Subject: Robot arms for training workshops, 300 a year

Our agency equips public vocational colleges. Under the coming framework tender we need 300 floor-mounted six-axis robot arms a year. They will load lathes and mills, move parts and do some spraying of water-based paint. The control cabinet, with six 220 V servo drives, is a separate lot.

The arm must carry 10 kg, gripper included, at a full reach of 1,760 mm from the main vertical axis to the wrist centre. The load's centre may lie 100 mm in front of the tool face and 50 mm off its axis. We need repeatability of ±0.1 mm, at least 140°/s on the three main joints and 240°/s on the wrist joints, and a swing of at least 145° to each side. The arm must hold its load if the power fails, and know its position when it returns.

Coolant and dust get everywhere, so we ask for IP56. The arm's own cables must not catch on machine doors. Our gripper kits need compressed air by 10 mm tube and 12 low-voltage signal lines, brought as far as the elbow.

Trainees will drive the main joints into the end of their travel, at full speed and with a load. The arm should be working again the same day.

Our pedestals have four M16 anchors on a 320 mm square. Tools follow ISO 9409-1-63-4-M6. The colleges' hoists allow 300 kg for the arm. When one arm replaces another, the old programs must run after a short alignment.

College technicians will do the maintenance, so seals, bearings, screws and other wear parts should be standard sizes that anyone can supply.

The designer's answer:

**What the load asks of each joint**

1. **Reach sets the links.** J2 stands 150 mm ahead of J1. The upper arm is 780 mm, and J4 runs 190 mm above J3 with the wrist centre 810 mm out. Stretched, that is 150 + 780 + √(810² + 190²) = 1,762 mm.

2. **The load hangs 260 mm from the wrist centre:** 160 mm to the tool face and 100 mm beyond. With the 50 mm offset the lever is 265 mm. With about 4 N m for the wrist's own weight, J5 needs 10 × 9.81 × 0.265 + 4 = 30 N m. J4 needs the same with the wrist bent square. J6 needs 98 × 0.05 = 5 N m. With the arm stretched out I estimate 890 N m at J2 and 295 N m at J3, to be confirmed by weighing.

**One-sided arm, no balancer**

3. **The upper arm hangs on one cheek of the turret.** A second cheek would stand where the harness enters the arm on the J2 axis. The elbow steps back, so the forearm lies in J1's plane.

4. **The J3 drive sits at the elbow.** Driving J3 from the shoulder through a parallel link would take motor and reducer, 14.9 kg, off the elbow and save 14.9 × 9.81 × 0.78 = 114 N m at J2. J2 carries the load without that saving, and the link would add joints to seal.

**Six drives**

5. **Cycloidal reducers turn J1 to J3, strain-wave units J4 to J6.** Output after losses, or the reducer's limit where that is less:

| Axis | Motor | Ratio | Needed | Rated / peak |
|---|---|---|---|---|
| J1 | 2 kW | 110 | no gravity load | 821 / 2,299 N m |
| J2 | 2 kW | 141 | 890 | 1,078 / 2,695 |
| J3 | 1.5 kW | 121 | 295 | 412 / 1,029 |
| J4 | 400 W | 79 | 30 | 67 / 189 |
| J5 | 200 W | 80 | 30 | 34 / 74 |
| J6 | 100 W | 50 | 5 | 10 / 29 |

   J1 turns about 195 kg m² at full reach, so its peak torque gives 2,299 / 195 = 12 rad/s², or 200°/s in 0.3 s. The reducers' own main bearings carry the links.

6. **Brakes sit in the motors.** At J2 the brake holds 12 × 141 = 1,692 N m, against 890.

7. **The wrist motors ride in the fork.** Driving the wrist from the elbow would need nested shafts through J4. The two motors weigh 1.85 kg and cost J2 only 1.85 × 9.81 × 1.44 = 26 N m. The J6 motor drives a belt, a shaft on the J5 axis and a mitre pair, so no cable crosses J5. In return, tilting J5 also turns J6, and the controller must correct for it.

**A way through for fifteen lines**

8. **The harness stays inside,** but for the last stretch to the J1 and J2 motors, in the turret's open tray and in a sheet cover beside it. It is 40 × 32 mm and passes J1 through a 48 mm liner. A motor on the J1 axis would block that way, so it stands 124 mm behind and drives a 93-tooth gear with a 31-tooth pinion. The motor's flange clears the harness boss by 12 mm.

9. **J2 and J3 have motors on their axes,** so the harness goes round them in two closed ducts and through the hollow upper arm. The four wrist cables pass a 27 mm tube in J4.

10. **Twist is spread over free length.** J1's 165° over 0.7 m is about 240° a metre, and somewhat more while a stop is crushed; J4's 190° over 0.62 m is 306°. The cable is specified for 360.

**Trainees at the end stops**

11. **Crushable honeycomb blocks stop J1 to J3.** They yield at a steady 28 MPa. The J1 block gives 60 × 22 × 28 = 37 kN, and 32 mm of crush absorbs the estimated 1,190 J. An elastic pad with the same peak force would need 2 × 1,190 / 37 = 64 mm, and would throw the arm back.

12. **One block serves both ends of J1.** A post under the turret's front drives either of two steel plates, just beyond ±165°. J2 and J3 have a block at each end.

**Keeping coolant out**

13. **Lip seals close the turning joints.** At J1 to J3 the outer ones are part of the bought reducers. J4 and one side of J5 have none and rely on their reducers, which are ordered sealed. Rubber gaskets under cast covers are squeezed from 1.5 to 1.2 mm, and foam under sheet lids from 3 to 2 mm. The open tray round the J1 motor has drains.

**Swapping an arm**

14. **The foot has two 10 mm dowel holes,** and each axis has a pair of 8 mm notches that a gauge blade enters only at zero, or on J6 also a full turn away. Two battery cells keep the encoders' turn counts; each has its own diode on the board, so that one can be changed while the other holds.

**Making 300 a year**

- Housings are sand cast: their hollow, curved forms would take many welds, and 300 a year is few for dies of this size. Base and turret are ductile iron, for stiffness. The other castings are A356, because all but the shoulder duct load J2 with their weight. Most cast walls have about 1.5° of draft, and machined faces 3 mm of stock.
- The J2 and J3 pinions are hobbed from 16MnCr5 and case hardened. The J1 gears are 42CrMo4, hardened and tempered as bar and finish-hobbed last, so no quench warps them.
- Shafts and the tool flange are turned from C45, with ground journals and seal tracks.
- Lids, plates and brackets are laser cut, and bent where needed. The cable cover is made likewise, and its two ends are welded in. Gaskets are die cut.
- Bought: motors, reducers, HTD 5M belts, most pulleys, mitre gears, bearings, seals, connectors and crash blocks. Screws, keys, dowels and plugs are to ISO or DIN.

**Assembly**

1. Press the centre gear's bearing on, screw the gear to the J1 reducer, and bolt the reducer under the turret.
2. Lay the J1 block in the base. Lower the turret over the cable tube, bolt it from below, and fit the J1 motor.
3. Bolt the J2 and J3 reducers to the upper arm, hoist it to the cheek, and fit the J2 motor.
4. Fit the J4 drive in the elbow housing, mount the housing, then the J3 motor.
5. Build wrist, fork and neck as one unit. Lay the cable coil in the neck and screw the unit on.
6. Draw in and clamp the harness, fill with grease, close ducts and lids, screw on the cable cover, and set the zeros.

**Service**

- The blocks of J2 and J3 each come off with one M4 screw. The turret's full rim would overhang the J1 block by 7 mm and shut it in, so a flat 8 mm deep is milled in the rim, clear of the tray. With J1 at 62° the flat stands over the block, which lifts out once its keeper's two M4 screws are off.
- The J4 belt and the wrist cables' plugs lie behind the elbow hatch; the wrist belts lie under the fork's side covers.

**Check against the brief**

- Reach: met, 1,762 mm.
- 10 kg with its offset: met on the estimated weights. J5 is tightest, at 30 of 34 N m.
- Speed: met. The slowest main joint does 160°/s and the slowest wrist joint 272°/s.
- Swing: met, ±165°.
- Repeatability ±0.1 mm: to be tested. There are no second encoders at the outputs.
- Holding the load: met by brake torque on J2 to J6 (J2 1,692 N m against 890, J3 968 against 295, J4 102 and J5 104 against 30, J6 16 against 5); J1 carries no gravity load.
- Position after power-off: met while one cell holds. At 0.2 mA an AA lithium cell of about 2.4 Ah lasts 2,400 / 0.2 = 12,000 hours.
- IP56: to be tested. The J1 and J2 motors stand in the open, so their order must name that class too.
- Spraying water-based paint: not shown. No part is explosion-protected, so the paint's data sheet must rule out a mist that ignites. Which paints will the colleges use?
- Cables clear of doors: met. The J2 motor's two cables would run about 0.3 m in the open beside the turret, so a sheet cover shields them from below, from outside and at both ends; its top is open, to let the motor cool. The J1 motor's lie in the open tray, between its walls. Between elbow and gripper, the user's hose runs outside.
- Air and 12 signals at the elbow: met, by a union for 10 mm tube and a 12-contact socket on the hatch.
- Working again the same day after a blow: missed at J1 to J3 by the sums below, and still to be tested. The blocks themselves are changed with the arm standing, and each arm brings one spare for each of the three joints. The J2 block uses 18 of its 19.6 mm, and its blow puts an estimated 4,400 N m on a J1 bearing good for 4,900. Both sums must be redone with weighed parts, and the block lengthened if it falls short. A J1 blow slows the load at about 80 m/s², which puts 10 × 80 × 0.265 = 212 N m on J5 in its worst pose, against a 74 N m peak. J5 will be driven back, and its reducer may suffer. J2 stops within 7.2° and J3 within 5.6°, so the load sees 58 and 68 m/s², and J5 154 and 180 N m. J5 needs a larger reducer that bears shocks of at least 212 + 4 × 80 / 9.81 = 245 N m, and with it a wider fork; J6's sees 10 × 80 × 0.05 = 40 N m, over its 34 N m peak for starts and stops, but catalogues give this size and ratio about 70 N m for a rare shock; its maker must confirm that, and also J4's shock limit, for with the wrist bent square the arm turns more easily, the load is slowed at about 74 m/s², and J4 sees 74 × (10 × 0.265 + 4 / 9.81) = 226 N m, over its 216 N m peak for starts and stops. These sums are for full reach; a half-folded arm stops harder still, so its blow must be worked out before the wrist's reducers are ordered. The load may also fly off: J1 gives it 3.5 × 2.02 = 7 m/s, J2 and J3 together 2.8 × 1.87 + 3.5 × 1.09 = 9 m/s square to that, and all three √(7² + 9²) = 11.4 m/s. J5, J4 and J6 can add 4.7 × 0.26 + (6.8 + 8.4) × 0.05 = 2 m/s. Full speed must be locked to a shut guard that stops ½ × 10 × 13.4² = 900 J. The cabinet has to do the locking, and it is a separate lot: will the agency ask for that there, and who supplies the guard? The wrist joints have only the controller's limits.
- Anchors and tool face: met, with four 18 mm holes on a 320 mm square, and four M6 threads on a 63 mm circle.
- Mass under 300 kg: met on estimate. The specification says 263 kg, which is my tally of the pieces without cables and grease. The first arm must be weighed.
- Old programs on a new arm: to be tested. The foot's dowels need two matching holes in each pedestal: will the agency have them drilled?
- Standard wear parts: met for bearings, belts and screws; missed for the flat gaskets, which are cut to our own drawings. Lip seals and O-rings are bought by size, but J5's 80 × 95 × 5 seal isn't in DIN 3760; the wider fork must take one that is. Reducers are tied to their makers' sizes, and crash blocks are cut to order. Will the agency accept gaskets that any shop can cut to our drawings, and blocks that only a honeycomb maker can supply?
- The thick places of the castings are a risk; the first ones are to be sectioned or X-rayed.

I have yet to draw the stronger J5 reducer and its wider fork in the model that follows. They, and the guard, hold up its release.

design.py (build123d, millimetres) builds the pieces and their assembly, and ends with product, the parts list, where each made piece names the folder of its shop programs. Its other words: bodies: what moves as one, the first standing still; joins: how the copies of a body hold; joints: a tree, each at 0 in the pose drawn; couples: gears, screws, belts and cables; cables: drawn only; order: each copy with the way it comes from, and how far; show: about six seconds of the product at work; stands: false if it is held, hung or bolted down; mounted: what a wall, door or bench holds; yearly: how many are made in a year; spec: the ratings, loads, sizes and flows of such a product; drives: what moves each axis; tools: tool points with their payload. Part 1 of 5:

FILE: design.py
"""Six-axis handling robot: 10 kg payload, 1,760 mm reach, harness inside."""
import math
from collections import namedtuple
from functools import cache
from itertools import groupby

from build123d import *


# ---------------------------------------------------------------- axes
SHOULDER_X, SHOULDER_Z = 150, 420  # J2, from the foot of J1
UPPER_ARM = 780  # J2 to J3
ELBOW_RISE = 190  # J3 to J4
FOREARM = 810  # J3 to the wrist centre, along J4
WRIST = 160  # wrist centre to the tool face
STOCK = 3  # left on a casting's machined faces
LEAD = 0.5  # lead-in chamfer of seats and spigots
RING_LEAD, SEAL_LEAD, LEAD_SLOPE = 2.5, 3.5, math.tan(math.radians(30))  # lengths of the cones that lead an O-ring into its bore and a shaft into its lip seal
PLAY, LARGE_PLAY = 0.04, 0.12  # a pilot's clearance, off the spigot; that of the cycloidal reducers' pilots and the J4 hub's
DRAFT = math.tan(math.radians(1.5))


# ---------------------------------------------------------------- outlines and cast forms
def spot(axis, u, v, h):
    """The point at (u, v) across an axis and h along it."""
    return Vector({"x": (h, u, v), "y": (u, h, v), "z": (u, v, h)}[axis])


def polar(radius, angle, about=(0, 0)):
    return about[0] + radius * math.cos(math.radians(angle)), about[1] + radius * math.sin(math.radians(angle))


def from_middle(at):
    return math.degrees(math.atan2(at[1], at[0]))


def circle_of(pcd, count, first=0, about=(0, 0)):
    return [polar(pcd / 2, first + 360 * k / count, about) for k in range(count)]


def corners_of(width, height, about=(0, 0)):
    return [(about[0] + a * width / 2, about[1] + b * height / 2) for a, b in ((1, 1), (-1, 1), (-1, -1), (1, -1))]


def oblong(u0, u1, v0, v1, r):
    """The four corner circles of a rectangle."""
    return [(u1 - r, v1 - r, r), (u0 + r, v1 - r, r), (u0 + r, v0 + r, r), (u1 - r, v0 + r, r)]


def grown(circles, by):
    return [(u, v, r + by) for u, v, r in circles]


def wraps(circles):
    """A band laid anticlockwise round circles (u, v, r; r < 0 for a hollow): where it meets each, and the angle it wraps."""
    normals = [math.degrees(math.atan2(b[1] - a[1], b[0] - a[0]) - math.acos((a[2] - b[2]) / math.dist(a[:2], b[:2]))) for a, b in zip(circles, circles[1:] + circles[:1])]
    return [(normals[k - 1], (normals[k] - normals[k - 1]) % 360 - 360 * (c[2] < 0)) for k, c in enumerate(circles)]


def band(circles, inset=0, h=0, axis="z"):
    """The outline of lines and arcs round those circles."""
    if len(circles) == 1:
        return Wire.make_circle(circles[0][2] - inset, Plane(spot(axis, *circles[0][:2], h), z_dir=spot(axis, 0, 0, 1)))
    arcs = [[spot(axis, *polar(r - inset, start + turn * f, (u, v)), h) for f in (0, 0.5, 1)] for (u, v, r), (start, turn) in zip(circles, wraps(circles))]
    return Wire([e for a, b in zip(arcs, arcs[1:] + arcs[:1]) for e in (Edge.make_three_point_arc(*a), Edge.make_line(a[2], b[0]))])


def rounded(points, place, closed=False):
    """Edges through points (a, b) or (a, b, corner radius), set in space by place(a, b)."""
    runs = []
    for k, p in enumerate(points):
        at = place(*p[:2])
        if len(p) < 3:
            runs.append([at])
            continue
        back, on = [(place(*points[j % len(points)][:2]) - at).normalized() for j in (k - 1, k + 1)]
        half = math.radians(back.get_angle(on)) / 2
        runs.append([at + back * (p[2] / math.tan(half)), at + (back + on).normalized() * (p[2] / math.sin(half) - p[2]), at + on * (p[2] / math.tan(half))])
    edges = []
    for k, run in enumerate(runs):
        if len(run) == 3:
            edges.append(Edge.make_three_point_arc(*run))
        if closed or k < len(runs) - 1:
            edges.append(Edge.make_line(run[-1], runs[(k + 1) % len(runs)][0]))
    return edges


def figure(points, h=0, axis="z"):
    """A closed outline through points (u, v) or (u, v, corner radius)."""
    return Wire(rounded(points, lambda u, v: spot(axis, u, v, h), True))


def slab(circles, profile, axis="y"):
    """A solid whose edge profile (inset, height, corner radius) runs all round a band: draft, bevels and rounds in one."""
    faces = [Face(band(circles, *end, axis)) for end in (profile[0], profile[-1])]
    laps = wraps(circles)
    for k, ((u, v, r), (start, turn)) in enumerate(zip(circles, laps)):
        u2, v2, r2 = circles[(k + 1) % len(circles)]
        pivot = Axis(spot(axis, u, v, 0), spot(axis, 1, 0, 0).cross(spot(axis, 0, 1, 0)) * turn)
        run = spot(axis, *polar(r2, start + turn, (u2, v2)), 0) - spot(axis, *polar(r, start + turn, (u, v)), 0)
        faces += [Face.revolve(e, abs(turn), pivot) for e in rounded(profile, lambda i, h: spot(axis, *polar(r - i, start, (u, v)), h))]
        faces += [Face.extrude(e, run) for e in rounded(profile, lambda i, h: spot(axis, *polar(r - i, start + turn, (u, v)), h))]
    return Solid(Shell(faces)).fix()


def drafted(y0, y1, parting=0, r0=0, r1=0, inset=0):
    """An edge profile from y0 to y1 that leans in both ways from the parting, with rounded edges."""
    ends = []
    for y, r in ((y0, r0), (y1, r1)):
        lean = inset + abs(y - parting) * DRAFT
        ends.append([(lean + r + 0.5, y), (lean, y, r)] if r else [(lean, y)])
    return ends[0] + [(inset, parting)] * (y0 < parting < y1) + ends[1][::-1]


def turned(profile, axis="z", about=(0, 0)):
    """A solid of revolution from a closed profile (radius, height, corner radius); its seam lies underneath or behind."""
    way = (-1, 0) if axis == "z" else (0, -1)
    wire = Wire(rounded(profile, lambda r, h: spot(axis, about[0] + way[0] * r, about[1] + way[1] * r, h), True))
    return Solid.revolve(Face(wire), 360, Axis(spot(axis, *about, 0), spot(axis, 0, 0, 1)))


def cone(d0, h0, d1, h1, axis="z", about=(0, 0)):
    return turned([(0, h0), (d0 / 2, h0), (d1 / 2, h1), (0, h1)], axis, about)


def taper(*wires):
    return Solid.make_loft(list(wires), ruled=True)


def duct(rows, tail, wall=0):
    """A duct cover's body, or with a wall its room, on the seam y = 0: rows are (x, z, heading, half width, depth).
    Its head is round; its tail is round too, or bends down to the seam."""
    def section(x, z, heading, half, depth, halved=False):
        w, d, bevel = half - wall, depth - wall, DUCT_BEVEL - 0.6 * wall
        side = [(w + DUCT_ROOT * DUCT_LEAN, DUCT_ROOT), (w - (d - bevel) * DUCT_LEAN, bevel - d, 12 - wall), (w - bevel, -d, 10 - wall)]
        other = [(0, -d), (0, DUCT_ROOT)] if halved else [(-p[0], *p[1:]) for p in side[::-1]]
        return Wire(rounded(side + other, lambda a, y: spot("y", *polar(a, heading + 90, (x, z)), y), True))
    first, last = rows[0], rows[-1]
    head = Solid.revolve(Face(section(*first, True)), 180, Axis(spot("y", *first[:2], 0), (0, -1, 0)))
    if tail == "round":
        end = Solid.revolve(Face(section(*last, True)), 180, Axis(spot("y", *last[:2], 0), (0, 1, 0)))
    else:
        end = Solid.revolve(Face(section(*last)), 90, Axis(spot("y", *last[:2], DUCT_ROOT), spot("y", *polar(1, last[2] + 90), 0)))
    joints = [Vector(row[0], 0, row[1]) for row in (first, last)]
    shut = lambda face: face.geom_type == GeomType.PLANE and abs(face.normal_at().Y) < 1e-6 and any(abs((face.center() - p).dot(face.normal_at())) < 1e-4 for p in joints)
    body = Solid(Shell([f for run in (head, Solid.make_loft([section(*row) for row in rows]), end) for f in run.faces() if not shut(f)])).fix()
    return body.split(Plane.XZ.offset(-STOCK))


def blend(builder, radius, test=lambda middle: True):
    """Fillets the seam that the last feature made, where an edge's middle passes the test."""
    fillet([edge for edge in builder.edges(Select.NEW) if test(edge @ 0.5)], radius)


# ---------------------------------------------------------------- seats, holes and screws
# A "way" such as "+y" is where a machined face or a screw's head looks; a level is a coordinate on that axis.
Seat = namedtuple("Seat", "way level about steps sealed", defaults=(0,))  # a stepped bore: steps are (diameter, level of its floor); sealed: the diameter that takes an O-ring
Stop = namedtuple("Stop", "way level at heading")  # a spot on the flank of a cast lug whose top looks that way
Port = namedtuple("Port", "axis level at heading depth")  # a hole drilled across an axis; its mouth looks along the heading
Notch = namedtuple("Notch", "way level depth about heading start end")  # a milled slot that runs from one radius to another
Bolts = namedtuple("Bolts", "way head joint spots size length")  # head: the level it bears on; joint: where its thread begins
Metric = namedtuple("Metric", "pitch clear head sink key")  # ISO 261 pitch, ISO 273 hole, ISO 4762 head, counterbore, key
# Dowels lie half in each piece. way: where the face looks that they are pressed into; fit: reamed so much under size there, and over size in the mate
Pins = namedtuple("Pins", "way joint spots d length fit", defaults=(0.02,))
M = {3: Metric(0.5, 3.4, 5.5, 6.5, 2.5), 4: Metric(0.7, 4.5, 7, 8, 3), 5: Metric(0.8, 5.5, 8.5, 10, 4), 6: Metric(1, 6.6, 10, 11, 5),
     8: Metric(1.25, 9, 13, 15, 6), 10: Metric(1.5, 11, 16, 18, 8), 12: Metric(1.75, 13.5, 18, 20, 10)}
POINT = math.tan(math.radians(20)) / 2  # height of a 140 degree drill's point, over its diameter
JIG_POINT = math.tan(math.radians(31)) / 2  # the same for the drill jigs' 118 degree drills
UP = (Align.CENTER, Align.CENTER, Align.MIN)
DOWN = (Align.CENTER, Align.CENTER, Align.MAX)


def sign(way):
    return 1 if way[0] == "+" else -1


def place(way, level, about=(0, 0), turn=0):
    """A place on a face, with z looking out of it."""
    return Plane(spot(way[1], *about, level), spot(way[1], *polar(1, turn), 0), spot(way[1], 0, 0, sign(way))).location


def cut_at(way, level, spots, profile):
    """Takes a round form (radius, depth) out of the part being built, at each spot."""
    tool = turned([(0, -profile[0][1]), *[(r, -depth) for r, depth in profile if r], (0, -profile[-1][1])])
    add([tool.moved(place(way, level, p)) for p in spots], mode=Mode.SUBTRACT)


def bore(seat):
    """A stepped bore, each step with its lead-in."""
    profile, top = [], 0
    for d, floor in seat.steps:
        depth = (seat.level - floor) * sign(seat.way)
        wide, long = (RING_LEAD * LEAD_SLOPE, RING_LEAD) if d == seat.sealed else (LEAD, LEAD)
        profile += [(d / 2 + wide, top), (d / 2, top + long), (d / 2, depth)]
        top = depth
    cut_at(seat.way, seat.level, [seat.about], [(profile[0][0], -STOCK - 1), *profile])


def face_off(way, level, outline):
    """Takes the stock off a face, within an outline."""
    add(Solid.extrude(Face(band(outline, 0, level, way[1])), spot(way[1], 0, 0, sign(way) * (STOCK + 1))), mode=Mode.SUBTRACT)


def grip(bolts):
    return abs(bolts.head - bolts.joint)


def thread_depth(bolts):
    return math.ceil(bolts.length - grip(bolts) + 1.5 * M[bolts.size].pitch)


def tap(bolts, through=0, point=POINT):
    """Tapped holes: blind, over three pitches of drilled hole, or through a wall so thick."""
    r, core, depth = bolts.size / 2, bolts.size - M[bolts.size].pitch, thread_depth(bolts)
    drilled = depth + 3 * M[bolts.size].pitch
    cut_at(bolts.way, bolts.joint, bolts.spots, [(r, -0.1), (r, through + 0.1)] if through else [(r, -0.1), (r, depth), (core / 2, depth), (core / 2, drilled), (0, drilled + core * point)])


def drill(bolts, sunk=0):
    """Clearance holes, with a counterbore or spot face so deep."""
    size = M[bolts.size]
    cut_at(bolts.way, bolts.head, bolts.spots, ([(size.sink / 2, -sunk), (size.sink / 2, 0), (size.clear / 2, 0)] if sunk else [(size.clear / 2, -0.1)]) + [(size.clear / 2, grip(bolts) + 0.1)])


def pin_depth(pins):
    return pins.length / 2 + 1


def pin_hole(pins, mate):
    return pins.d + (pins.fit if mate else -pins.fit)


def ream(pins, mate=False):
    """Blind holes for dowels, in the piece that holds them or in its mate."""
    r, pilot, deep, way = pin_hole(pins, mate) / 2, pins.d - 0.2, pin_depth(pins), "+-"[(pins.way[0] == "+") == mate] + pins.way[1]
    cut_at(way, pins.joint, pins.spots, [(r, -0.1), (r, deep), (pilot / 2, deep), (pilot / 2, deep + 1), (0, deep + 1 + pilot * POINT)])


def through_cover(bolts, rim):
    """The same screws as seen by a cover whose origin lies at its rim."""
    return own(bolts._replace(joint=rim), rim)


def own(bolts, level, about=(0, 0)):
    """The same screws as seen by a piece whose origin lies at that level and spot."""
    return bolts._replace(head=bolts.head - level, joint=bolts.joint - level, spots=[(u - about[0], v - about[1]) for u, v in bolts.spots])


def side_place(axis, level, at, heading, lean=0):
    """A place on a wall that runs along an axis, with z looking out of it."""
    return Plane(spot(axis, *at, level), spot(axis, *polar(1, heading + 90), 0), spot(axis, *polar(1, heading), lean)).location


def stop_place(stop):
    return side_place(stop.way[1], *stop[1:], sign(stop.way) * DRAFT)


def port_place(port):
    return side_place(*port[:4])


def buffer_seat(struck, turn, height):
    """Where a buffer so high stands on the next link, to meet that face when it has turned so far."""
    at = polar(height, struck.heading, struck.at)
    return struck._replace(at=polar(math.hypot(*at), from_middle(at) + turn), heading=struck.heading + 180 + turn)


def flank(stop, right, left, behind=0):
    """Two corner circles of a lug, to each side of a stop."""
    return [(*polar(side, stop.heading + 90, polar(-LUG_CORNER - behind, stop.heading, stop.at)), LUG_CORNER) for side in (-right, left)]


def hollow(stop, right, radius):
    """The hollow that leads into a lug's flank, so far to the right of a stop."""
    return (*polar(-right, stop.heading + 90, polar(radius, stop.heading, stop.at)), -radius)


def lug(stop, circles, root, top, face=None, radius=0):
    """A drafted lug whose outline holds at the stop's level. With a radius, it flares into the face that it stands on."""
    lean, foot = abs(top - stop.level) * DRAFT, [(-abs(stop.level - root) * DRAFT, root)]
    if radius:
        side = -abs(stop.level - face) * DRAFT
        toe = side - radius - 0.5
        foot = [(toe - abs(face - root) * DRAFT, root), (toe, face), (side, face, radius)]
    return slab(circles, [*foot, (lean, top, 1.5), (lean + 2, top)], stop.way[1])


def buffer_threads(stops, screw):
    with Locations(*map(stop_place, stops)):
        tap(screw, point=JIG_POINT)


def drain_ports(*ports):
    """M10 x 1, for a taper plug."""
    for port in ports:
        with Locations(port_place(port)):
            cut_at("+z", 0, [(0, 0)], [(PLUG_D / 2, -2), (PLUG_D / 2, PLUG_THREAD), (GREASE_WAY / 2, PLUG_THREAD), (GREASE_WAY / 2, port.depth), (0, port.depth + GREASE_WAY * JIG_POINT)])


def grease_well(well):
    """Flat-bottomed holes from a reducer's seat down to its drain port."""
    for d, floor in well.steps:
        cut_at(well.way, well.level, [well.about], [(d / 2, -0.1), (d / 2, abs(well.level - floor))])


def notch_outline(notch):
    half = math.copysign(ZERO_KEY / 2, notch.end - notch.start)
    return [(*polar(r + half, notch.heading, notch.about), ZERO_KEY / 2) for r in (notch.start, notch.end)]


def zero_notches(*notches):
    for notch in notches:
        up = sign(notch.way)
        add(Solid.extrude(Face(band(notch_outline(notch), 0, notch.level + up, notch.way[1])), spot(notch.way[1], 0, 0, -up * (notch.depth + 1))), mode=Mode.SUBTRACT)


def spur(module, teeth, backlash, beyond=0):
    """The outline of a 20 degree involute gear, with a tooth on +x; beyond draws the teeth on past their tips."""
    pitch, involute = module * teeth / 2, lambda a: math.tan(a) - a
    base, root, tip = pitch * math.cos(math.radians(20)), pitch - 1.25 * module, pitch + module * (1 + beyond / 2)
    half = lambda r: math.degrees((math.pi * module - 2 * backlash) / (4 * pitch) + involute(math.radians(20)) - involute(math.acos(min(base / r, 1))))
    low, edges = max(base, root), []
    for k in range(teeth):
        mid, step = 360 * k / teeth, 360 / teeth
        for s in (-1, 1):
            edges.append(Edge.make_three_point_arc(*[polar(r, mid + s * half(r)) for r in (low, (2 * low + tip) / 3, tip)]))
            if low > root:
                edges.append(Edge.make_line(polar(root, mid + s * half(low)), polar(low, mid + s * half(low))))
        edges.append(Edge.make_three_point_arc(*[polar(tip, mid + s * half(tip)) for s in (-1, 0, 1)]))
        edges.append(Edge.make_three_point_arc(*[polar(root, a) for a in (mid + half(low), mid + step / 2, mid + step - half(low))]))
    return Face(Wire(edges))


# ---------------------------------------------------------------- outer sizes
# Base, about the foot of J1
FOOT_Z0, FOOT_Z1 = 6, 25  # the foot plate, on four pads
FOOT = [(192, -188, 16), (230, -42, 20), (230, 42, 20), (192, 188, 16), (0, 200, 900), (-190, 188, 16), (-190, -188, 16), (0, -200, 900)]
ANCHORS, ANCHOR_HOLE, ANCHOR_SPOT = corners_of(320, 320), 18, 36  # for M16 anchors
FOOT_PADS = [oblong(*sorted((a * 108, a * 186)), *sorted((b * 122, b * 185)), 14) for a, b in corners_of(2, 2)]
FOOT_NOSE = oblong(200, 235, -40, 40, 2)  # raised pad on its front edge
DRUM_R, DRUM_TOP, DRUM_WALL = 180, 182, 9
GUSSET_HALF, GUSSET_Y0, GUSSET_Y1, GUSSET_BLEND = 88, 192, 140, 60  # the sloping flats at both sides
PROW = [(140, -106), (226, -36, 10), (226, 36, 10), (140, 106)]
PROW_TOP, PROW_LEAN = 158, 8
BOX_HALF, BOX_TOP, BOX_REAR, BOX_SLOPE, BOX_WALL = 125, 160, -318, 22, 8  # connector box
# Turret, about the foot of J1
DISC_R, DISC_Z0, DISC_Z1, CONE_R, CONE_TOP = 186, 186, 208, 96, 268
SKIRT_R, TUB_R, TUB_Z = 130, 44, 136  # the skirt and the pinion's tub, which hang inside the base
TRAY = [(-248, 368, 16), (-192, 203, 16), (116, 203, 16), (172, 292, 16), (20, 356, 16), (-100, 775, -400)]
TRAY_NEAR, TRAY_FAR, TRAY_WALL, TRAY_FLOOR = -88, 128, 8, 209
CHEEK_R, CHEEK_NEAR, CHEEK_FAR, CRADLE_R = 141, -30, 50, 127
J2_AT = (SHOULDER_X, SHOULDER_Z)
CHEEK = [(*J2_AT, CHEEK_R), (30, 330, 24), (140, 224, 24)]
POST_IN, POST_OUT, POST_FOOT, POST_HALF, POST_ROOT = 192, 229, 163, 20, 5  # J1 stop lug
POST = [(POST_OUT, POST_FOOT, 3), (POST_OUT, 300), (160, 300), (160, DISC_Z0 + 2), (POST_IN, DISC_Z0 + 2, POST_ROOT), (POST_IN, POST_FOOT, 3)]
POST_HEEL = 13  # half its width at the inner edge of its tip, which tapers so that it strikes flat
DISC_LUG = oblong(-35, 35, 183.5, 242, 6)  # on the far side, for the J1 zero notch
RIM_LUG = oblong(-28, 28, 188, 217, 4)  # flat pad on the near side of the disc's rim
RIM_FLAT_AT, RIM_FLAT_DEPTH, RIM_FLAT_WIDTH = 118, 8, 110  # with J1 at 62 degrees it stands over the J1 buffer and lets it out; the disc still laps the drum's wall by 7 there
SHOULDER_PORT, PORT_FLANGE = oblong(-116, 18, 226, 333, 24), 22
# Ducts: a flat back plate and a cast cover, about J2 and J3
DUCT_BACK, DUCT_SEAM, DUCT_BEVEL, DUCT_WALL, DUCT_BOSS = -186, -194, 22, 4.5, 18
DUCT_LEAN, DUCT_ROOT = math.tan(math.radians(3.5)), 18  # the flanks' lean, and how far behind the seam the tail's bend is centred; for draft
SHOULDER_DUCT = [(0, 0, 226, 70, 94), (-33, -34, 225, 69, 94), (-68, -67, 221, 67, 94), (-104, -96, 214, 64, 94), (-136, -116, 206, 62, 94), (-166, -128, 194, 60, 94)]
ELBOW_DUCT = [(0, 0, 78, 68, 82), (17, 50, 66, 65, 82), (46, 96, 52, 62, 80), (85, 135, 38, 59, 74), (131, 165, 26, 58, 63), (181, 183, 13, 59, 51), (232, ELBOW_RISE, 0, 60, 42)]
# Upper arm, about J2
ARM_FACE, ARM_BACK, ARM_PARTING, ARM_BEVEL, ARM_CORNER, ARM_WALL = -180, -92, -120, 24, 14, 8
ARM_HUB_R, ARM_HUB_Y, ARM_TOP_R, ARM_TOP_Y = 122, -34, 105, -65
ARM_ROOT_WALL, ARM_ROOT_R = 13, (200, 260)  # the back wall thickens inward toward the hub, between these radii
J3_AT = (0, UPPER_ARM)
ARM = [(0, 0, ARM_HUB_R), (377, 625, -300), (*J3_AT, ARM_TOP_R), (-484, 290, -430)]
ARM_PADS = [(22, 182), (0, 574)]  # oval pads for a user's hose clamps
ARM_PAD_PITCH, ARM_PAD_R, ARM_PAD_HEIGHT = 44, 19, 7
LABEL, LABEL_DEPTH = oblong(-22, 66, 300, 388, 8), 2
GUARD_R0, GUARD_R1, GUARD_Y, GUARD_FROM, GUARD_ARC = 98, 103, ARM_HUB_Y + STOCK, -120, 120  # lip over the J3 reducer; level with the hub's rim
ARM_LUG, ARM_LUG_TOP = oblong(56, 84, 648, 684, 6), ARM_TOP_Y - 8  # cast pad on the arm's front edge
# Elbow, about J3
ELBOW_R, ELBOW_NEAR, ELBOW_RIM, ELBOW_END, ELBOW_FLOOR = 122, -20, 80, 262, 17
ELBOW = [  # pear sections across the forearm: x, top, its radius, bottom, its radius
    (-50, 84, 34, 6, 30), (10, 150, 54, 6, 46), (70, 232, 78, 14, 58), (130, 277, 91, 24, 66), (190, 284, 94, 31, 68),
    (250, 284, 94, 39, 66), (300, 284, 94, 55, 62), (332, 283, 93, 75, 64), (350, 279, 89, 98, 78)]
ELBOW_WALL, BARREL_R, BARREL_REAR, BARREL_FRONT = 7, 91, 320, 370
J4_AT = (0, ELBOW_RISE)
ELBOW_PORT = [(232, ELBOW_RISE, 59), (178, 181, 57)]
ELBOW_PORT_STEPS = [(0, DUCT_BACK - STOCK), (-2, -140, 6), (-14, -132, 6), (-15, -112, 6), (-27, -106, 6), (-29, -30)]
HATCH, HATCH_Y, HATCH_RIM = [(268, 208, 50), (158, 208, 50), (160, 88, 52), (244, 114, 68)], 98, 15  # on the far side
TOP_PADS, TOP_PAD_D, TOP_PAD_Z = [(136, 0), (232, 0)], 44, 291
ELBOW_LUG = oblong(100, 128, -4, 16, 5)  # cast rib on the drum
# Forearm and wrist, about the wrist centre
HUB_X1, NECK_FLANGE, NECK_X1, NECK_WALL = -414, 14, -300, 7
NECK_FLANGE_R, NECK_R, COLLAR_R = 89, 65, 68
FORK_R, FORK_LENGTH, FORK_HALF, FORK_GAP, FORK_BOSS_R, FORK_BOSS_Y, FORK_WALL, FORK_FLOOR = 74, 180, 85, 51, 59, 38, 7, 60  # 148 high at the rims, so that the vise opens over it
FORK = [(0, 0, FORK_R), (-FORK_LENGTH, 0, FORK_R)]
FORK_ROOT = [(-278, 130, 132, 60), (-268, 142, 140, 50), (-250, 152, 144, 36), (-205, 156, 146, 28)]  # x, width, height, corner
FORK_BAY_HALF, FORK_BAY_END = 52, [(-248, 28, 26), (-248, -28, 26)]  # the motors' bay: half its width, and its corners at the neck
FORK_FILLET = 8  # round the floor of each belt tray; it feeds the cover screws' bosses as they freeze
FORK_THROAT = [(-134, 68, 20), (-90, 0, 40), (-134, -68, 20)]  # clears the wrist at 130 degrees
COVER_DEPTH, COVER_BEVEL, COVER_WALL = 25, 22, 4
BODY_R, BODY_HALF, NOSE_W, NOSE_H, NOSE_CORNER, NOSE_X = 54, 36, 96, 108, 16, 104
NOSE = oblong(-NOSE_W / 2, NOSE_W / 2, -NOSE_H / 2, NOSE_H / 2, NOSE_CORNER)
CAP_FLANGE, CAP_R, CAP_END = 14, 47, 141
TOOL_RIM, TOOL_BACK = 88, 144
TOOL_PCD, TOOL_SPIGOT, TOOL_RECESS, TOOL_STEP, TOOL_DOWEL = 63, 80, 40, 6, 6  # ISO 9409-1-63-4-M6

# ---------------------------------------------------------------- bought drives
Key = namedtuple("Key", "width length seat")  # DIN 6885 A; seat: its depth in the shaft
KEY_LARGE, KEY_MEDIUM, KEY_SMALL, KEY_SHORT = Key(6, 20, 3.5), Key(5, 20, 3), Key(2, 10, 1.2), Key(3, 10, 1.8)
Motor = namedtuple("Motor", "watts torque rpm brake frame length flange pilot spigot pcd screw shaft reach key key_at end_screw grams")  # rpm: at most
MAIN_MOTOR = Motor(2000, 9.55, 4000, 12, 130, 176, 15, 110, 5, 145, 8, 22, 45, KEY_LARGE, 24, 6, 9800)
J3_MOTOR = Motor(1500, 4.77, 5000, 8, 100, 182, 10, 95, 3, 115, 8, 19, 35, KEY_LARGE, 17, 5, 5600)
J4_MOTOR = Motor(400, 1.27, 6000, 1.3, 60, 122, 7, 50, 3, 70, 5, 14, 30, KEY_MEDIUM, 16, 0, 1600)
J5_MOTOR = Motor(200, 0.64, 6000, 1.3, 60, 101, 7, 50, 3, 70, 5, 14, 30, KEY_MEDIUM, 16, 0, 1200)
J6_MOTOR = Motor(100, 0.32, 6000, 0.32, 40, 104, 5, 30, 2.5, 46, 4, 8, 25, KEY_SMALL, 15, 0, 650)
# Cycloidal reducers, measured from the carrier's face: flange and case are (from, to)
Cycloid = namedtuple("Cycloid", "carrier body od case flange bore pcd size")
J1_GEARING = Cycloid(176, 200, 250, (9, 73), (30, 54), 66, 228, 10)
J2_GEARING = Cycloid(176, 200, 244, (17, 80), (20, 44), 46, 224, 8)
J3_GEARING = Cycloid(140, 160, 190, (12, 76), (26, 54), 42, 176, 8)
J1_UNIT_RATIO, RING_PINS, CRANKS = 36.75, 40, (90, 210, 330)
J1_MODULE, J1_PINION_TEETH, J1_GEAR_TEETH = 2, 31, 93
Stage = namedtuple("Stage", "module pinion planet")  # a cycloidal reducer's spur stage
J2_STAGE, J3_STAGE, BACKLASH = Stage(1, 20, 70), Stage(1, 18, 54), 0.08
PLANET_TOP, PLANET_FACE = 3, 10
SLEEVE_D, SLEEVE_FLANGE, SLEEVE_PCD = 76, 138, 124  # the J1 reducer's input; its screws are driven past the centre gear's bearing
# Strain wave units, measured from the flange's seat
Wave = namedtuple("Wave", "size ratio rated peak od flange pcd count screw body depth out length bore shaft out_d out_pcd out_count out_screw in_d in_pcd in_count in_screw grams")
J4_GEARING = Wave(32, 50, 76, 216, 147, 11, 132, 12, 5, 115, 32.5, 25, 65.5, 36, 44, 97, 72, 12, 5, 54, 45, 6, 4, 4100)
J5_GEARING = Wave(20, 80, 34, 74, 95, 8, 84, 12, 3, 74, 25.5, 19, 51.5, 21, 26, 62, 46, 8, 4, 34, 27.5, 6, 3, 1330)
J6_GEARING = Wave(17, 50, 16, 34, 84, 7, 74, 8, 3, 64, 28.5, 20, 56.5, 0, 16, 54, 27, 6, 5, 32, 25.5, 4, 3, 900)
# HTD 5M belts, 9 wide
BELT_PITCH, BELT_WIDTH, BELT_BACK, BELT_LAND = 5, 9, 1.17, 0.57
TOOTH_HEIGHT, TOOTH_R, TOOTH_ROOT = 2.06, 1.49, 0.43
GROOVE_DEPTH, GROOVE_R, GROOVE_TIP, GROOVE_FLARE = 2.16, 1.56, 0.48, 7  # the pulleys' 5M groove of JB/T 7512.2: its floor's and its tips' radius, and each flank's lean
PULLEY_HUB, PULLEY_FLANGE, PULLEY_FACE = 8, 1.5, 11
BELT_LINE = PULLEY_HUB + PULLEY_FLANGE + PULLEY_FACE / 2  # from a motor pulley's hub end
Belt = namedtuple("Belt", "teeth small large span")
J4_BELT, J5_BELT, J6_BELT = Belt(70, 28, 44, 84.03), Belt(104, 28, 28, 190), Belt(74, 20, 20, 135)
MITRE_MODULE, MITRE_TEETH, MITRE_FACE, MITRE_FRONT, MITRE_BACK, MITRE_BORE, MITRE_HUB = 1.5, 20, 6, 11, 26, 10, 22
Bearing = namedtuple("Bearing", "d od width journal seat")  # journals are ground to m5 and seats bored to H7; the bearings have C3 clearance, so that the balls keep their play
BIG_BEARING, CROSS_BEARING, J6_BEARING = [Bearing(d, od, width, d + tight, od) for d, od, width, tight in ((80, 100, 10, 0.02), (12, 24, 6, 0.01), (15, 35, 11, 0.01))]
FLOAT = 0.5  # behind a thin bearing's outer ring: the reducer's own bearing locates that axis

# ---------------------------------------------------------------- seals
CORD, CORD_DEPTH, CORD_WIDTH = 2.5, 2, 3.3  # O-rings and their grooves: squeezed 20%
RUBBER, GASKET, GASKET_WIDTH, GASKET_EYE = 1.5, 1.2, 6, 15  # flat gaskets under the cast covers and the air unions, as cut and as squeezed: 20%
FOAM, REBATE = 3, 2  # closed-cell gaskets in a rebate inside the screws, under the sheet lids: squeezed 33%
GLAND_D, GLAND_LENGTH, GLAND_RIB = 68, 16, 1.5  # slit rubber plugs that grip the harness
Ring = namedtuple("Ring", "d od width")
PLUG_RING, J2_END_RING, J3_END_RING = Ring(10, 14, 1), Ring(6, 10, 1), Ring(5, 9, 1)  # DIN 7603 copper rings
UNION_GASKET = Ring(16, 22, RUBBER)
TUBE_SEAL, J2_SEAL, J3_SEAL, DUCT_SEAL, J5_SEAL = Ring(60, 80, 8), Ring(40, 62, 7), Ring(35, 52, 7), Ring(70, 90, 10), Ring(80, 95, 5)
PLUG_D, PLUG_PITCH, PLUG_LENGTH = 10, 1, 8  # DIN 908 grease plugs, and DIN 906 drain plugs
PLUG_THREAD, GREASE_WAY, WELL_D = PLUG_LENGTH + 3, PLUG_D - PLUG_PITCH, 11
RING_STRETCH = 1  # on its bore, so that an O-ring stays in a pilot's groove; these rings are drawn stretched
CASE_RING, J2_CARRIER_RING, J3_CASE_RING, J3_CARRIER_RING = [d - 2 * CORD_DEPTH for unit in (J2_GEARING, J3_GEARING) for d in (unit.body, unit.carrier)]

# ---------------------------------------------------------------- end stops, each about its axis
# Each buffer is a block of pre-crushed aluminium honeycomb. It bears the motor's peak torque unharmed, yields at a steady stress over 70% of its core, and is renewed after a blow at speed.
# The blows at full speed, reach and load, with rotors, gears and weight:
#   J1, 1,190 J: 37 kN over 32 of 38 mm, or 8.7 degrees; 90 MPa in the post, and 1,800 N m through the reducer, whose peak is 2,450
#   J2, 700 J: 39 kN over 18 of 19.6 mm, or 7.2 degrees; 4,400 N m tilt the J1 bearing, which bears 4,900 in an emergency
#   J3, 210 J: 17.5 kN over 12 of 15 mm, or 5.6 degrees
J1_RANGE, J2_RANGE, J3_RANGE, OVERRUNS, LUG_CORNER = [-165, 165], [-80, 145], [-140, 75], (0.5, 2), 4  # overruns: of J2 and J3, before a buffer is met
CRUSH_MPA, HONEYCOMB_DENSITY = 28, 0.45
J1_BUFFER, J2_BUFFER, J3_BUFFER, BUFFER_FLOOR = (60, 22, 54), (38, 38, 30), (26, 26, 24), 2  # across, and along the blow
# One buffer serves both ends of J1. It lies between two plates in a pocket on the box's roof: the post drives one plate in, and the other bears on two ears.
STOP_PLATE_T, STOP_PLAY, STOP_RELIEF = 8, 0.5, 6
STOP_POCKET = (J1_BUFFER[0] + STOP_PLAY, J1_BUFFER[2] + 2 * STOP_PLATE_T + STOP_PLAY)
STOP_X, STOP_FLOOR = 1 - DRUM_R - STOP_POCKET[0] / 2, BOX_TOP - 2
STOP_TOP, POST_WAY = STOP_FLOOR + J1_BUFFER[1] + STOP_PLAY, (POST_IN - 3, POST_OUT + 4)  # the post swings between these radii
STOP_EARS = [(-250, 72, BOX_TOP - 1), (-246, 52, STOP_TOP + STOCK)]  # rear, half width and level of their root and their top
STOP_BED, STOP_BED_Z = oblong(-262, -150, -74, 74, 10), 146  # the roof is thickened under them
KEEPER_SIZE, KEEPER_X, KEEPER_T = (12, 104), -239, 3  # a strip over the pocket's outer edge
KEEPER_SEAT = oblong(-252, -222, -58, 58, 4)
J1_BUFFER_SCREW = Bolts("+z", STOP_TOP + KEEPER_T, STOP_TOP, [(KEEPER_X, side * 45) for side in (1, -1)], 4, 10)
# Those of J2 and J3 are crushed square between two cast lugs; the screw lies along the blow, inside the crushed length, and only keeps the block in place.
J2_BUFFER_SCREW = J3_BUFFER_SCREW = Bolts("+z", BUFFER_FLOOR, 0, [(0, 0)], 4, 10)
J2_STRUCK = [Stop("+y", -58, (-140, -49), 88), Stop("+y", -58, (40, -141), 0)]  # the bridge over the turret's tray, and a pad on its nose
J3_STRUCK = [Stop("-y", -44, (side * 28, -120), 90 - side * 70) for side in (-1, 1)]  # a rib on the back of the upper arm
J2_STOPS, J3_STOPS = [[buffer_seat(face, end + math.copysign(past, end), size[-1]) for face, end in zip(faces, ends)]
                      for faces, ends, size, past in zip((J2_STRUCK, J3_STRUCK), (J2_RANGE, J3_RANGE), (J2_BUFFER, J3_BUFFER), OVERRUNS)]
J2_LUG_TOP, J2_PAD_TOP, J3_HORN_TOP, LUG_BACK = -35, -82, -62, 24
J2_LUG_ROOT, J2_LUG_HOLLOW, J3_HORN_ROOTS = 10, 14, (6, 0)  # radii to the arm's back, to its hub, and to the drum; the front horn lies in the housing's wall
J2_LUG = [*flank(J2_STOPS[0], 19, 25), (*polar(ARM_HUB_R - 10, 72), LUG_CORNER), hollow(J2_STOPS[1], 20, J2_LUG_HOLLOW), flank(J2_STOPS[1], 0, 19)[1]]
J2_SWEEP, SWEEP_GAP = J2_RANGE[1] + 8, 1.5  # the rim of the turret's disc is relieved for the arm, until the forward buffer is spent

# ---------------------------------------------------------------- joints inside
# J1, about its foot
J1_FACE, BASE_FLOOR, CARRIER_SINK = 75, (52, 64), 7
J1_FLANGE = tuple(J1_FACE + z for z in J1_GEARING.flange)
J1_GEAR_Z, J1_GEAR_FACE, J1_BEARING_Z, J1_SEAL_Z = 160, 20, 185, 205
J1_MOTOR_AT, J1_MOTOR_Z = (-J1_MODULE * (J1_PINION_TEETH + J1_GEAR_TEETH) / 2, 0), 212
J1_TUBE_BORE, J1_TUBE_FLANGE, J1_TUBE_FOOT, J1_TUBE_TOP = 54, 84, 6, 214
J1_PINION_END, WASHER_D, WASHER_T = J1_MOTOR_Z - J1_GEAR_Z + 2, 32, 5
LINER_BORE, LINER_NOSE, LINER_COLLAR, LINER_SEAT, LINER_MOUTH, LINER_PLAY = 48, 70, 76, 63, 8, 0.3
BASE_SEAT = Seat("+z", J1_FACE + 6, (0, 0), [(J1_GEARING.carrier, J1_FACE), (J1_TUBE_FLANGE, J1_FACE - J1_TUBE_FOOT), (LINER_COLLAR, LINER_SEAT), (LINER_NOSE, BASE_FLOOR[0] - 1)])
GLAND_BOSS, MOTOR_RING_D = J1_TUBE_TOP + GLAND_LENGTH + 7, MAIN_MOTOR.pilot + 2 * CORD_WIDTH
SKIRT_SEAT = Seat("-z", J1_FLANGE[1], (0, 0), [(J1_GEARING.body, J1_BEARING_Z - 1), (BIG_BEARING.seat, J1_BEARING_Z + BIG_BEARING.width + FLOAT), (94, 197), (TUBE_SEAL.od, J1_SEAL_Z), (GLAND_D, GLAND_BOSS + 1)], J1_GEARING.body)
J1_MOTOR_SEAT = Seat("+z", J1_MOTOR_Z, J1_MOTOR_AT, [(MOTOR_RING_D, J1_MOTOR_Z - CORD_DEPTH), (MAIN_MOTOR.pilot, J1_MOTOR_Z - 6)])
J1_MOTOR_PAD = oblong(J1_MOTOR_AT[0] - 66, J1_MOTOR_AT[0] + 66, -66, 66, 11)
J1_CARRIER_BOLTS = Bolts("-z", BASE_FLOOR[0] + CARRIER_SINK, J1_FACE, circle_of(140, 9), 12, 35)
J1_DOWEL = Pins("+z", J1_FACE, [polar(70, 20)], 8, 20)
FOOT_DOWELS = Pins("-z", 0, corners_of(272, 272)[::2], 10, 24, 0)  # H7, for the user's dowels, so that a changed robot keeps its programs
J1_CASE_BOLTS = Bolts("-z", *J1_FLANGE, [polar(J1_GEARING.pcd / 2, a) for a in range(-150, 180, 30)], J1_GEARING.size, 40)  # none under the pinion
J1_GEAR_SCREWS = Bolts("+z", J1_GEAR_Z + 12, J1_GEAR_Z, circle_of(SLEEVE_PCD, 6), 6, 20)
GEAR_TOOLING = Bolts("+z", J1_GEAR_Z + J1_GEAR_FACE, J1_GEAR_Z, circle_of(150, 2, 90), 6, 30)  # holes by which the gear is bolted down and lifted
J1_MOTOR_SCREWS = Bolts("+z", J1_MOTOR_Z + MAIN_MOTOR.flange, J1_MOTOR_Z, circle_of(MAIN_MOTOR.pcd, 4, 45, J1_MOTOR_AT), MAIN_MOTOR.screw, 30)
J1_END_SCREW = Bolts("+z", J1_PINION_END + WASHER_T, MAIN_MOTOR.reach, [(0, 0)], MAIN_MOTOR.end_screw, 30)  # tightened to 14 N m, or 14 kN
J1_PLUGS = Bolts("+z", TRAY_FLOOR - 1 + PLUG_RING.width, TRAY_FLOOR - 1, [(-36, 74), (-36, -62)], PLUG_D, PLUG_LENGTH)
# Grease goes in on each reducer's motor side, passes through it, and leaves by a well under the carrier and a drain port
J1_WELL = Seat("+z", J1_FACE, polar(70, 100), [(WELL_D + 2 * CORD, J1_FACE - CORD_DEPTH), (WELL_D, BASE_FLOOR[1] - 6)])
J1_DRAIN, DRAIN_RIB = Port("z", BASE_FLOOR[1], (J1_WELL.about[0], DRUM_R + 2), 90, 112), 11
EYE_SEAT = 30  # for DIN 580 M12 eye bolts
BASE_EYES = Bolts("+z", FOOT_Z1 - 2, FOOT_Z1 - 2, corners_of(248, 348), 12, 20)  # the folded robot is lifted by these four; each ring sweeps R27, and the drum stands 30 off
TOOLING_THREAD, BASE_TOOLING = 8, circle_of(236, 4, 45)  # the base is bolted to the mill through these; plugged afterwards
DRAIN_D, TRAY_DRAINS = 8, [(-182, -72), (-182, 110)]  # in the floor of the turret's open tray
DRUM_DRAIN = (30, BASE_FLOOR[1] + 4.5)  # through the far wall, for water that comes in under the turret
LID_D, LID_OPENING, LID_REBATE, LID_Z, SHEET = 300, 260, [(0, 0, 137)], FOOT_Z0 + 2, 2
LID_SCREWS = Bolts("-z", LID_Z - SHEET, LID_Z, circle_of(284, 6, 30), 4, 8)
BOX_FLOOR = FOOT_Z0 + BOX_WALL
STRAP_X, STRAP_SPAN, STRAP_DROP, STRAP_WIDTH, STRAP_CORNER = -104, 52, 38, 14, 8  # holds the harness under the drum's floor, over the bottom opening
STRAP_SCREWS = Bolts("-z", BASE_FLOOR[0] - SHEET, BASE_FLOOR[0], [(STRAP_X, s * (STRAP_SPAN / 2 + 10)) for s in (1, -1)], 5, 10)
EARTH_WASHER, EARTH_RING = Ring(6.4, 11, 0.7), Ring(6.4, 12, 1)  # the washer's teeth bite through the paint
EARTH_STACK, EARTH_SEAT, FLOOR_BOSS = EARTH_WASHER.width + EARTH_RING.width, 24, 7
EARTH_SCREW = Bolts("-z", BASE_FLOOR[0] - EARTH_STACK, BASE_FLOOR[0], [(-55, -94)], 6, 10)
# Connector panel, about the middle of the base's sloping rear; u runs up the slope
PANEL_Z, PANEL_T = (FOOT_Z0 + BOX_TOP) / 2, 4
PANEL, PANEL_OPENING = oblong(-76, 76, -119, 119, 8), oblong(-57, 57, -101, 101, 12)
PANEL_REBATE = grown(PANEL_OPENING, 5.5)
PANEL_SCREWS = Bolts("+z", PANEL_T, 0, [*corners_of(135, 221), (67.5, 0), (-67.5, 0)], 5, 12)
Socket = namedtuple("Socket", "at cutout pitch flange contacts")  # a bulkhead housing; contacts are (diameter, middle, columns, rows, spacing)
POWER_SOCKET = Socket((0, -72), (86, 35), (103, 32), (113, 43), [(4, -22, 3, 3, 10), (1.6, 18, 6, 5, 5)])
ENCODER_SOCKET = Socket((0, -16), (66, 35), (83, 32), (93, 43), [(1.6, 0, 7, 6, 5)])
SOCKETS, SOCKET_FLANGE_T = [POWER_SOCKET, ENCODER_SOCKET], 5
SOCKET_RUBBER, SOCKET_GASKET = 1.25, 1  # as sold, and as squeezed
SOCKET_SCREWS = Bolts("+z", PANEL_T + SOCKET_GASKET + SOCKET_FLANGE_T, PANEL_T, [p for socket in SOCKETS for p in corners_of(*socket.pitch, socket.at)], 4, 10)
AIR_INLET, USER_INLET, AIR_THREAD, AIR_PITCH = (-40, 32), (-40, 70), 16, 1.5
BOARD_AT, BOARD_SIZE, BOARD_HOLES, BOARD_PLUG, BOARD_T, STANDOFF = (13, 53), (76, 76), corners_of(66, 66), (0, 31), 1.6, 8
CELLS, CELL_PEGS, PEG_HOLE = [(-26, 8), (-26, -12)], [(2.75, 6), (49.23, -6)], 2.64  # AA holders, by their plus pins
BOARD_SCREWS = Bolts("-z", -STANDOFF - BOARD_T, -STANDOFF, [(BOARD_AT[0] + u, BOARD_AT[1] + v) for u, v in BOARD_HOLES], 3, 6)
# J2, about its axis
J2_FACE, J2_MOTOR_Y = -48, 62
J2_FLANGE = tuple(J2_FACE + y for y in J2_GEARING.flange)
CHEEK_SEAT = Seat("-y", CHEEK_NEAR, J2_AT, [(J2_GEARING.od + 2, J2_FLANGE[1]), (J2_GEARING.body, 36)], J2_GEARING.body)
J2_SEAL_Y = J2_MOTOR_Y - 14
J2_MOTOR_SEAT = Seat("+y", J2_MOTOR_Y, J2_AT, [(MOTOR_RING_D, J2_MOTOR_Y - CORD_DEPTH), (MAIN_MOTOR.pilot, J2_MOTOR_Y - 6), (J2_SEAL.od, J2_SEAL_Y), (J2_GEARING.bore, 32)])
J2_MOTOR_PAD = 184
J2_CASE_BOLTS = Bolts("+y", 42, J2_FLANGE[1], circle_of(J2_GEARING.pcd, 12, 15, J2_AT), J2_GEARING.size, 65)
J2_CARRIER_BOLTS = Bolts("+y", J2_FACE + 62, J2_FACE, [polar(r, a + 60 + b) for a in CRANKS for r, b in ((70, -11), (70, 11), (48, 0))], 10, 80)
J2_DOWEL = Pins("+y", J2_FACE, [polar(76, CRANKS[0] + 36)], 8, 20)
J2_MOTOR_SCREWS = Bolts("+y", J2_MOTOR_Y + MAIN_MOTOR.flange, J2_MOTOR_Y, circle_of(MAIN_MOTOR.pcd, 4, 45, J2_AT), MAIN_MOTOR.screw, 30)
J2_PINION_END = J2_MOTOR_Y - J2_FACE - 2
J2_END_SCREW = Bolts("+z", J2_PINION_END + J2_END_RING.width, MAIN_MOTOR.reach, [(0, 0)], MAIN_MOTOR.end_screw, 80)
J2_PLUGS = Bolts("+y", J2_MOTOR_Y + PLUG_RING.width, J2_MOTOR_Y, circle_of(158, 2, 90, J2_AT), PLUG_D, PLUG_LENGTH)
ARM_SEAT = Seat("+y", ARM_HUB_Y, (0, 0), [(J2_GEARING.carrier, J2_FACE)], J2_GEARING.carrier)
PORT_AT, PORT_D = (-48, 281), 62  # from the turret into the shoulder duct
PORT_SEAT = Seat("-y", DUCT_BACK, PORT_AT, [(GLAND_D, DUCT_BACK + GLAND_LENGTH)])
SHOULDER_PLATE_SCREWS = Bolts("-y", DUCT_SEAM, DUCT_BACK, [(-100, 248), (-100, 306), (4, 268), (2, 320)], 6, 20)
SHOULDER_PLATE_DOWELS = Pins("-y", DUCT_BACK, [(-102, 277), (4, 294)], 6, 16)  # they put the cable bush on the axis
J2_WELL = Seat("+y", J2_FACE, polar(70, CRANKS[1]), [(WELL_D, J2_FACE - 18)])
J2_DRAIN = Port("y", J2_FACE - 12, polar(ARM_HUB_R - 2.5, CRANKS[1]), CRANKS[1], 48)  # reached with the arm leaning 45 degrees forward
CHEEK_PAD = oblong(SHOULDER_X - 19, SHOULDER_X + 19, 548, 566, 4)
TURRET_EYE = Bolts("+z", 564, 564, [(SHOULDER_X, 22)], 12, 20)  # the turret is lowered onto the base by this eye and a shackle in the tray's rear wall
SHACKLE_HOLE, SHACKLE_D = Port("y", -20, (-251, 328), 199, 16), 20
GROMMET_AT, GROMMET_D = (-10, 300), 40  # for the J2 motor's cables
# A sheet cover shields those cables: its ends, its outer face, and the levels of its flange's edge, its floor, and its rim beside the grommet and beside the plugs
CABLE_COVER_X, CABLE_COVER_Y, CABLE_COVER_Z = (-40, 264), 246, (250, 272, 340, 440)
CABLE_COVER_SCREWS = Bolts("+y", TRAY_FAR + SHEET, TRAY_FAR, [(x, 260) for x in (-24, 28, 80, 132)], 5, 10)
CABLE_COVER_DRAINS = [(20, 190), (230, 190)]
# J3, about its axis
J3_FACE, J3_MOTOR_Y = -74, 34
J3_SEAL_Y = J3_MOTOR_Y - 12
TOP_SEAT = Seat("+y", ARM_TOP_Y, J3_AT, [(J3_GEARING.carrier, J3_FACE)], J3_GEARING.carrier)
# A cast recess in each of the arm's seats clears the pinion's screw. The arm is bolted to its fixture through their floors, which are plugged afterwards
ARM_RECESSES, ARM_RECESS_D, ARM_TOOLING_DEPTH = [(seat.about, seat.steps[0][1] - 9) for seat in (ARM_SEAT, TOP_SEAT)], 28, 22
DRUM_SEAT = Seat("-y", ELBOW_NEAR, (0, 0), [(J3_GEARING.body, 6)], J3_GEARING.body)
J3_MOTOR_SEAT = Seat("+y", J3_MOTOR_Y, (0, 0), [(J3_MOTOR.pilot, J3_MOTOR_Y - 4), (J3_SEAL.od, J3_SEAL_Y), (J3_GEARING.bore, 2)])
J3_MOTOR_PAD = 140
FEED_PADS = [(50, 70, ELBOW_NEAR - STOCK + 1), (60, 28, 4)]  # width, inner radius and level of two cast wedges that feed the reducer's ring from the motor's pad; milled away with the seat
J3_CASE_BOLTS = Bolts("+y", ELBOW_FLOOR - 2, ELBOW_NEAR, circle_of(J3_GEARING.pcd, 12, 15), J3_GEARING.size, 55)
J3_CARRIER_BOLTS = Bolts("+y", J3_FACE + 56, J3_FACE, [polar(r, a + 60 + b) for a in CRANKS for r, b in ((55, -11), (55, 11), (37, 0))], 8, 70)

J3_DOWEL = Pins("+y", J3_FACE, [polar(60, CRANKS[0] + 35)], 6, 16)
J3_MOTOR_SCREWS = Bolts("+y", J3_MOTOR_Y + J3_MOTOR.flange, J3_MOTOR_Y, circle_of(J3_MOTOR.pcd, 4, 45), J3_MOTOR.screw, 25)
J3_PINION_END = J3_MOTOR_Y - J3_FACE - 2
J3_END_SCREW = Bolts("+z", J3_PINION_END + J3_END_RING.width, J3_MOTOR.reach, [(0, 0)], J3_MOTOR.end_screw, 80)
J3_PLUGS = Bolts("+y", J3_MOTOR_Y + PLUG_RING.width, J3_MOTOR_Y, circle_of(122, 2), PLUG_D, PLUG_LENGTH)
J3_WELL = Seat("+y", J3_FACE, polar(52, CRANKS[0], J3_AT), [(WELL_D, J3_FACE - 16)])
J3_DRAIN = Port("y", J3_FACE - 10, polar(ARM_TOP_R - 2, CRANKS[0], J3_AT), CRANKS[0], 50)
DRUM_FACE = [(0, 0, J3_GEARING.od / 2 + 4)]
MOTOR_COVER_RIM, FLUTE_FLOOR, FLUTE_SEAT = ELBOW_RIM + GASKET, 10, 12.5
MOTOR_COVER_SCREWS = Bolts("+y", MOTOR_COVER_RIM + FLUTE_FLOOR, ELBOW_RIM, circle_of(224, 4, -65), 5, 20)
J3_WAY = 56  # where the J3 motor's cables leave the drum
# Harness ways in the upper arm and the ducts
DUCT_SEATS = [Seat("-y", ARM_FACE, at, [(DUCT_SEAL.od, ARM_FACE + DUCT_SEAL.width + 1), (DUCT_SEAL.d + 10, ARM_FACE + 17)]) for at in ((0, 0), J3_AT)]
BUSH_BORE, BUSH_FLANGE, BUSH_T, BUSH_END = 63, 92, 3, ARM_FACE + 14
BUSH_SCREWS = Bolts("-y", DUCT_SEAM - BUSH_T, DUCT_SEAM, circle_of(82, 3, 45), 4, 10)
WINDOW_AT, WINDOW_Y, WINDOW_LID_T = (18, 390), ARM_BACK + 2, 6
WINDOW, WINDOW_LID = [oblong(WINDOW_AT[0] - w, WINDOW_AT[0] + w, WINDOW_AT[1] - h, WINDOW_AT[1] + h, r) for w, h, r in ((42, 50, 14), (54, 68, 14))]
WINDOW_REBATE = grown(WINDOW, 6)
WINDOW_SCREWS = Bolts("+y", WINDOW_Y + WINDOW_LID_T, WINDOW_Y, corners_of(88, 116, WINDOW_AT), 4, 12)
SADDLE_SPAN, SADDLE_HEIGHT, SADDLE_WIDTH, SADDLE_PITCH, SADDLE_LENGTH, BUNDLE_LIFT = 44, 60, 16, 64, 76, 38
ARM_EARTH_SCREW = Bolts("+y", ARM_FACE + 24 + EARTH_STACK, ARM_FACE + 24, [(38, 416)], 6, 10)  # on a boss behind the window
SADDLE_SCREWS = Bolts("+z", SHEET, 0, [(SADDLE_PITCH / 2, 0), (-SADDLE_PITCH / 2, 0)], 4, 8)
SHOULDER_SADDLE, ELBOW_SADDLE = SHOULDER_DUCT[3], ELBOW_DUCT[2]
ELBOW_PORT_RIM, DUCT_RIM = 22, DUCT_SEAM - GASKET


def beside(row, side):
    """A screw's spot at the edge of a duct."""
    return polar(row[3] - 12, row[2] + 90 * side, row[:2])


SHOULDER_DUCT_SCREWS = Bolts("-y", DUCT_SEAM - 73, DUCT_SEAM, [polar(58, 100), polar(58, -12), beside(SHOULDER_DUCT[2], 1), beside(SHOULDER_DUCT[5], 1), beside(SHOULDER_DUCT[5], -1)], 6, 80)
ELBOW_DUCT_SCREWS = Bolts("-y", DUCT_SEAM - 62, DUCT_SEAM, [polar(56, -88), beside(ELBOW_DUCT[1], -1), beside(ELBOW_DUCT[1], 1)], 6, 70)
ELBOW_TAIL_SCREWS = Bolts("-y", DUCT_SEAM - 42, DUCT_SEAM, [beside(ELBOW_DUCT[4], -1), beside(ELBOW_DUCT[4], 1)], 6, 50)
ELBOW_TIP_RIB = [polar(r, 15, ELBOW_DUCT[-1][:2]) for r in (27, 56)]
ELBOW_TIP_SCREW = Bolts("+y", DUCT_BACK, DUCT_RIM, ELBOW_TIP_RIB[:1], 6, 20)  # draws the duct's end onto its gasket from inside, through the hatch
ELBOW_PLATE_WAY = [(212, 186, 32), (178, 181, 35)]
ELBOW_PLATE_DOWELS = SHOULDER_PLATE_DOWELS._replace(spots=[polar(47, a, ELBOW_PORT[k][:2]) for k, a in ((0, -12), (1, 180))])
ELBOW_PLATE_SCREWS = Bolts("-y", DUCT_SEAM, DUCT_BACK, [polar(46, a, ELBOW_PORT[k][:2]) for k, a in ((0, 50), (0, -50), (1, 100), (1, -80))], 6, 20)
ARM_PAD_HOLES = Bolts("-y", ARM_FACE - ARM_PAD_HEIGHT, ARM_FACE - ARM_PAD_HEIGHT, [(x + a * ARM_PAD_PITCH / 2, z) for x, z in ARM_PADS for a in (1, -1)], 6, 7)
TOP_PAD_HOLES = Bolts("+z", TOP_PAD_Z, TOP_PAD_Z, TOP_PADS, 10, 12)  # for a user's valves, or the eyes that lift the forearm off
# J4, about J3
J4_SEAT_X, J4_MOTOR_X, PLATE = 349, 283, 5
J4_FACE, J4_INPUT = J4_SEAT_X + J4_GEARING.out, J4_SEAT_X + J4_GEARING.out + 1 - J4_GEARING.length
J4_MOTOR_AT, J4_BELT_X = (0, ELBOW_RISE - J4_BELT.span), 304
NOSE_SEAT = Seat("+x", BARREL_FRONT, J4_AT, [(J4_GEARING.od + 3, J4_SEAT_X), (J4_GEARING.body, BARREL_REAR - 1)])
J4_UNIT_SCREWS = Bolts("+x", J4_SEAT_X + J4_GEARING.flange, J4_SEAT_X, circle_of(J4_GEARING.pcd, J4_GEARING.count, 0, J4_AT), J4_GEARING.screw, 20)
J4_PULLEY_SCREWS = Bolts("-x", J4_BELT_X - 6, J4_INPUT, circle_of(J4_GEARING.in_pcd, J4_GEARING.in_count, 0, J4_AT), J4_GEARING.in_screw, 16)
BAR_Z, BAR_Y = (156, 184), (62, 78)  # cast across the hatch; carries the J4 motor
BRACKET_SCREWS = Bolts("+y", BAR_Y[1] + PLATE, BAR_Y[1], [(232, 170), (264, 170)], 6, 14)
BRACKET_FOOT = oblong(184, 280, 136, 192, 5)
# Two dowels in the bracket run in a groove between its screws, so that the motor stays within 0.1 degree of J4 while the belt is tensioned
GUIDE_X, GUIDE_Z, GUIDE_BOSS, GUIDE_PLAY = 248, (141, 187), 22, 0.05  # the motor passes under it, and the driver of the duct's tip screw over it
GUIDE_PINS = Pins("-y", BAR_Y[1], [(GUIDE_X, GUIDE_Z[0] + 6), (GUIDE_X, GUIDE_Z[1] - 6)], 6, 12)
GUIDE_GROOVE = [(GUIDE_X, z, (GUIDE_PINS.d + GUIDE_PLAY) / 2) for z in GUIDE_Z]
HATCH_REBATE = grown(HATCH, -9.5)
HATCH_SCREWS = Bolts("+y", HATCH_Y + PANEL_T, HATCH_Y, [polar(HATCH[k][2] - 5.5, a, HATCH[k][:2]) for k, a in ((0, 45), (1, 135), (1, 180), (2, 220), (3, -70), (3, -5))], 4, 12)
AIR_OUTLET, USER_OUTLET = (146, 122), (156, 84)
# The wrist's four cables are unplugged behind the hatch, to change the J4 belt or take the forearm off
BREAK_X, BREAK_Z, BREAK_THREAD, BREAK_SHANK, BREAK_MOUTH, BREAK_END = 212, (191, 237), 12, 12, 12, 46
BREAK_SPOTS = corners_of(22, 22, (sum(BREAK_Z) / 2, 31))  # height, and distance from the bracket's back
BREAK_SCREWS = Bolts("+y", BAR_Y[1] + SHEET, BAR_Y[1], [(196, 164), (196, 176)], 4, 10)
# On the same bracket a gland grips them, so that no twist reaches the plugs
GRIP_AT, GRIP_RIM, GRIP_THREAD, GRIP_PITCH, GRIP_SHANK, GRIP_LENGTH, GRIP_FLATS, GRIP_NUT = (-7, 204), 18, 25, 1.5, 9, 26, 29, 4
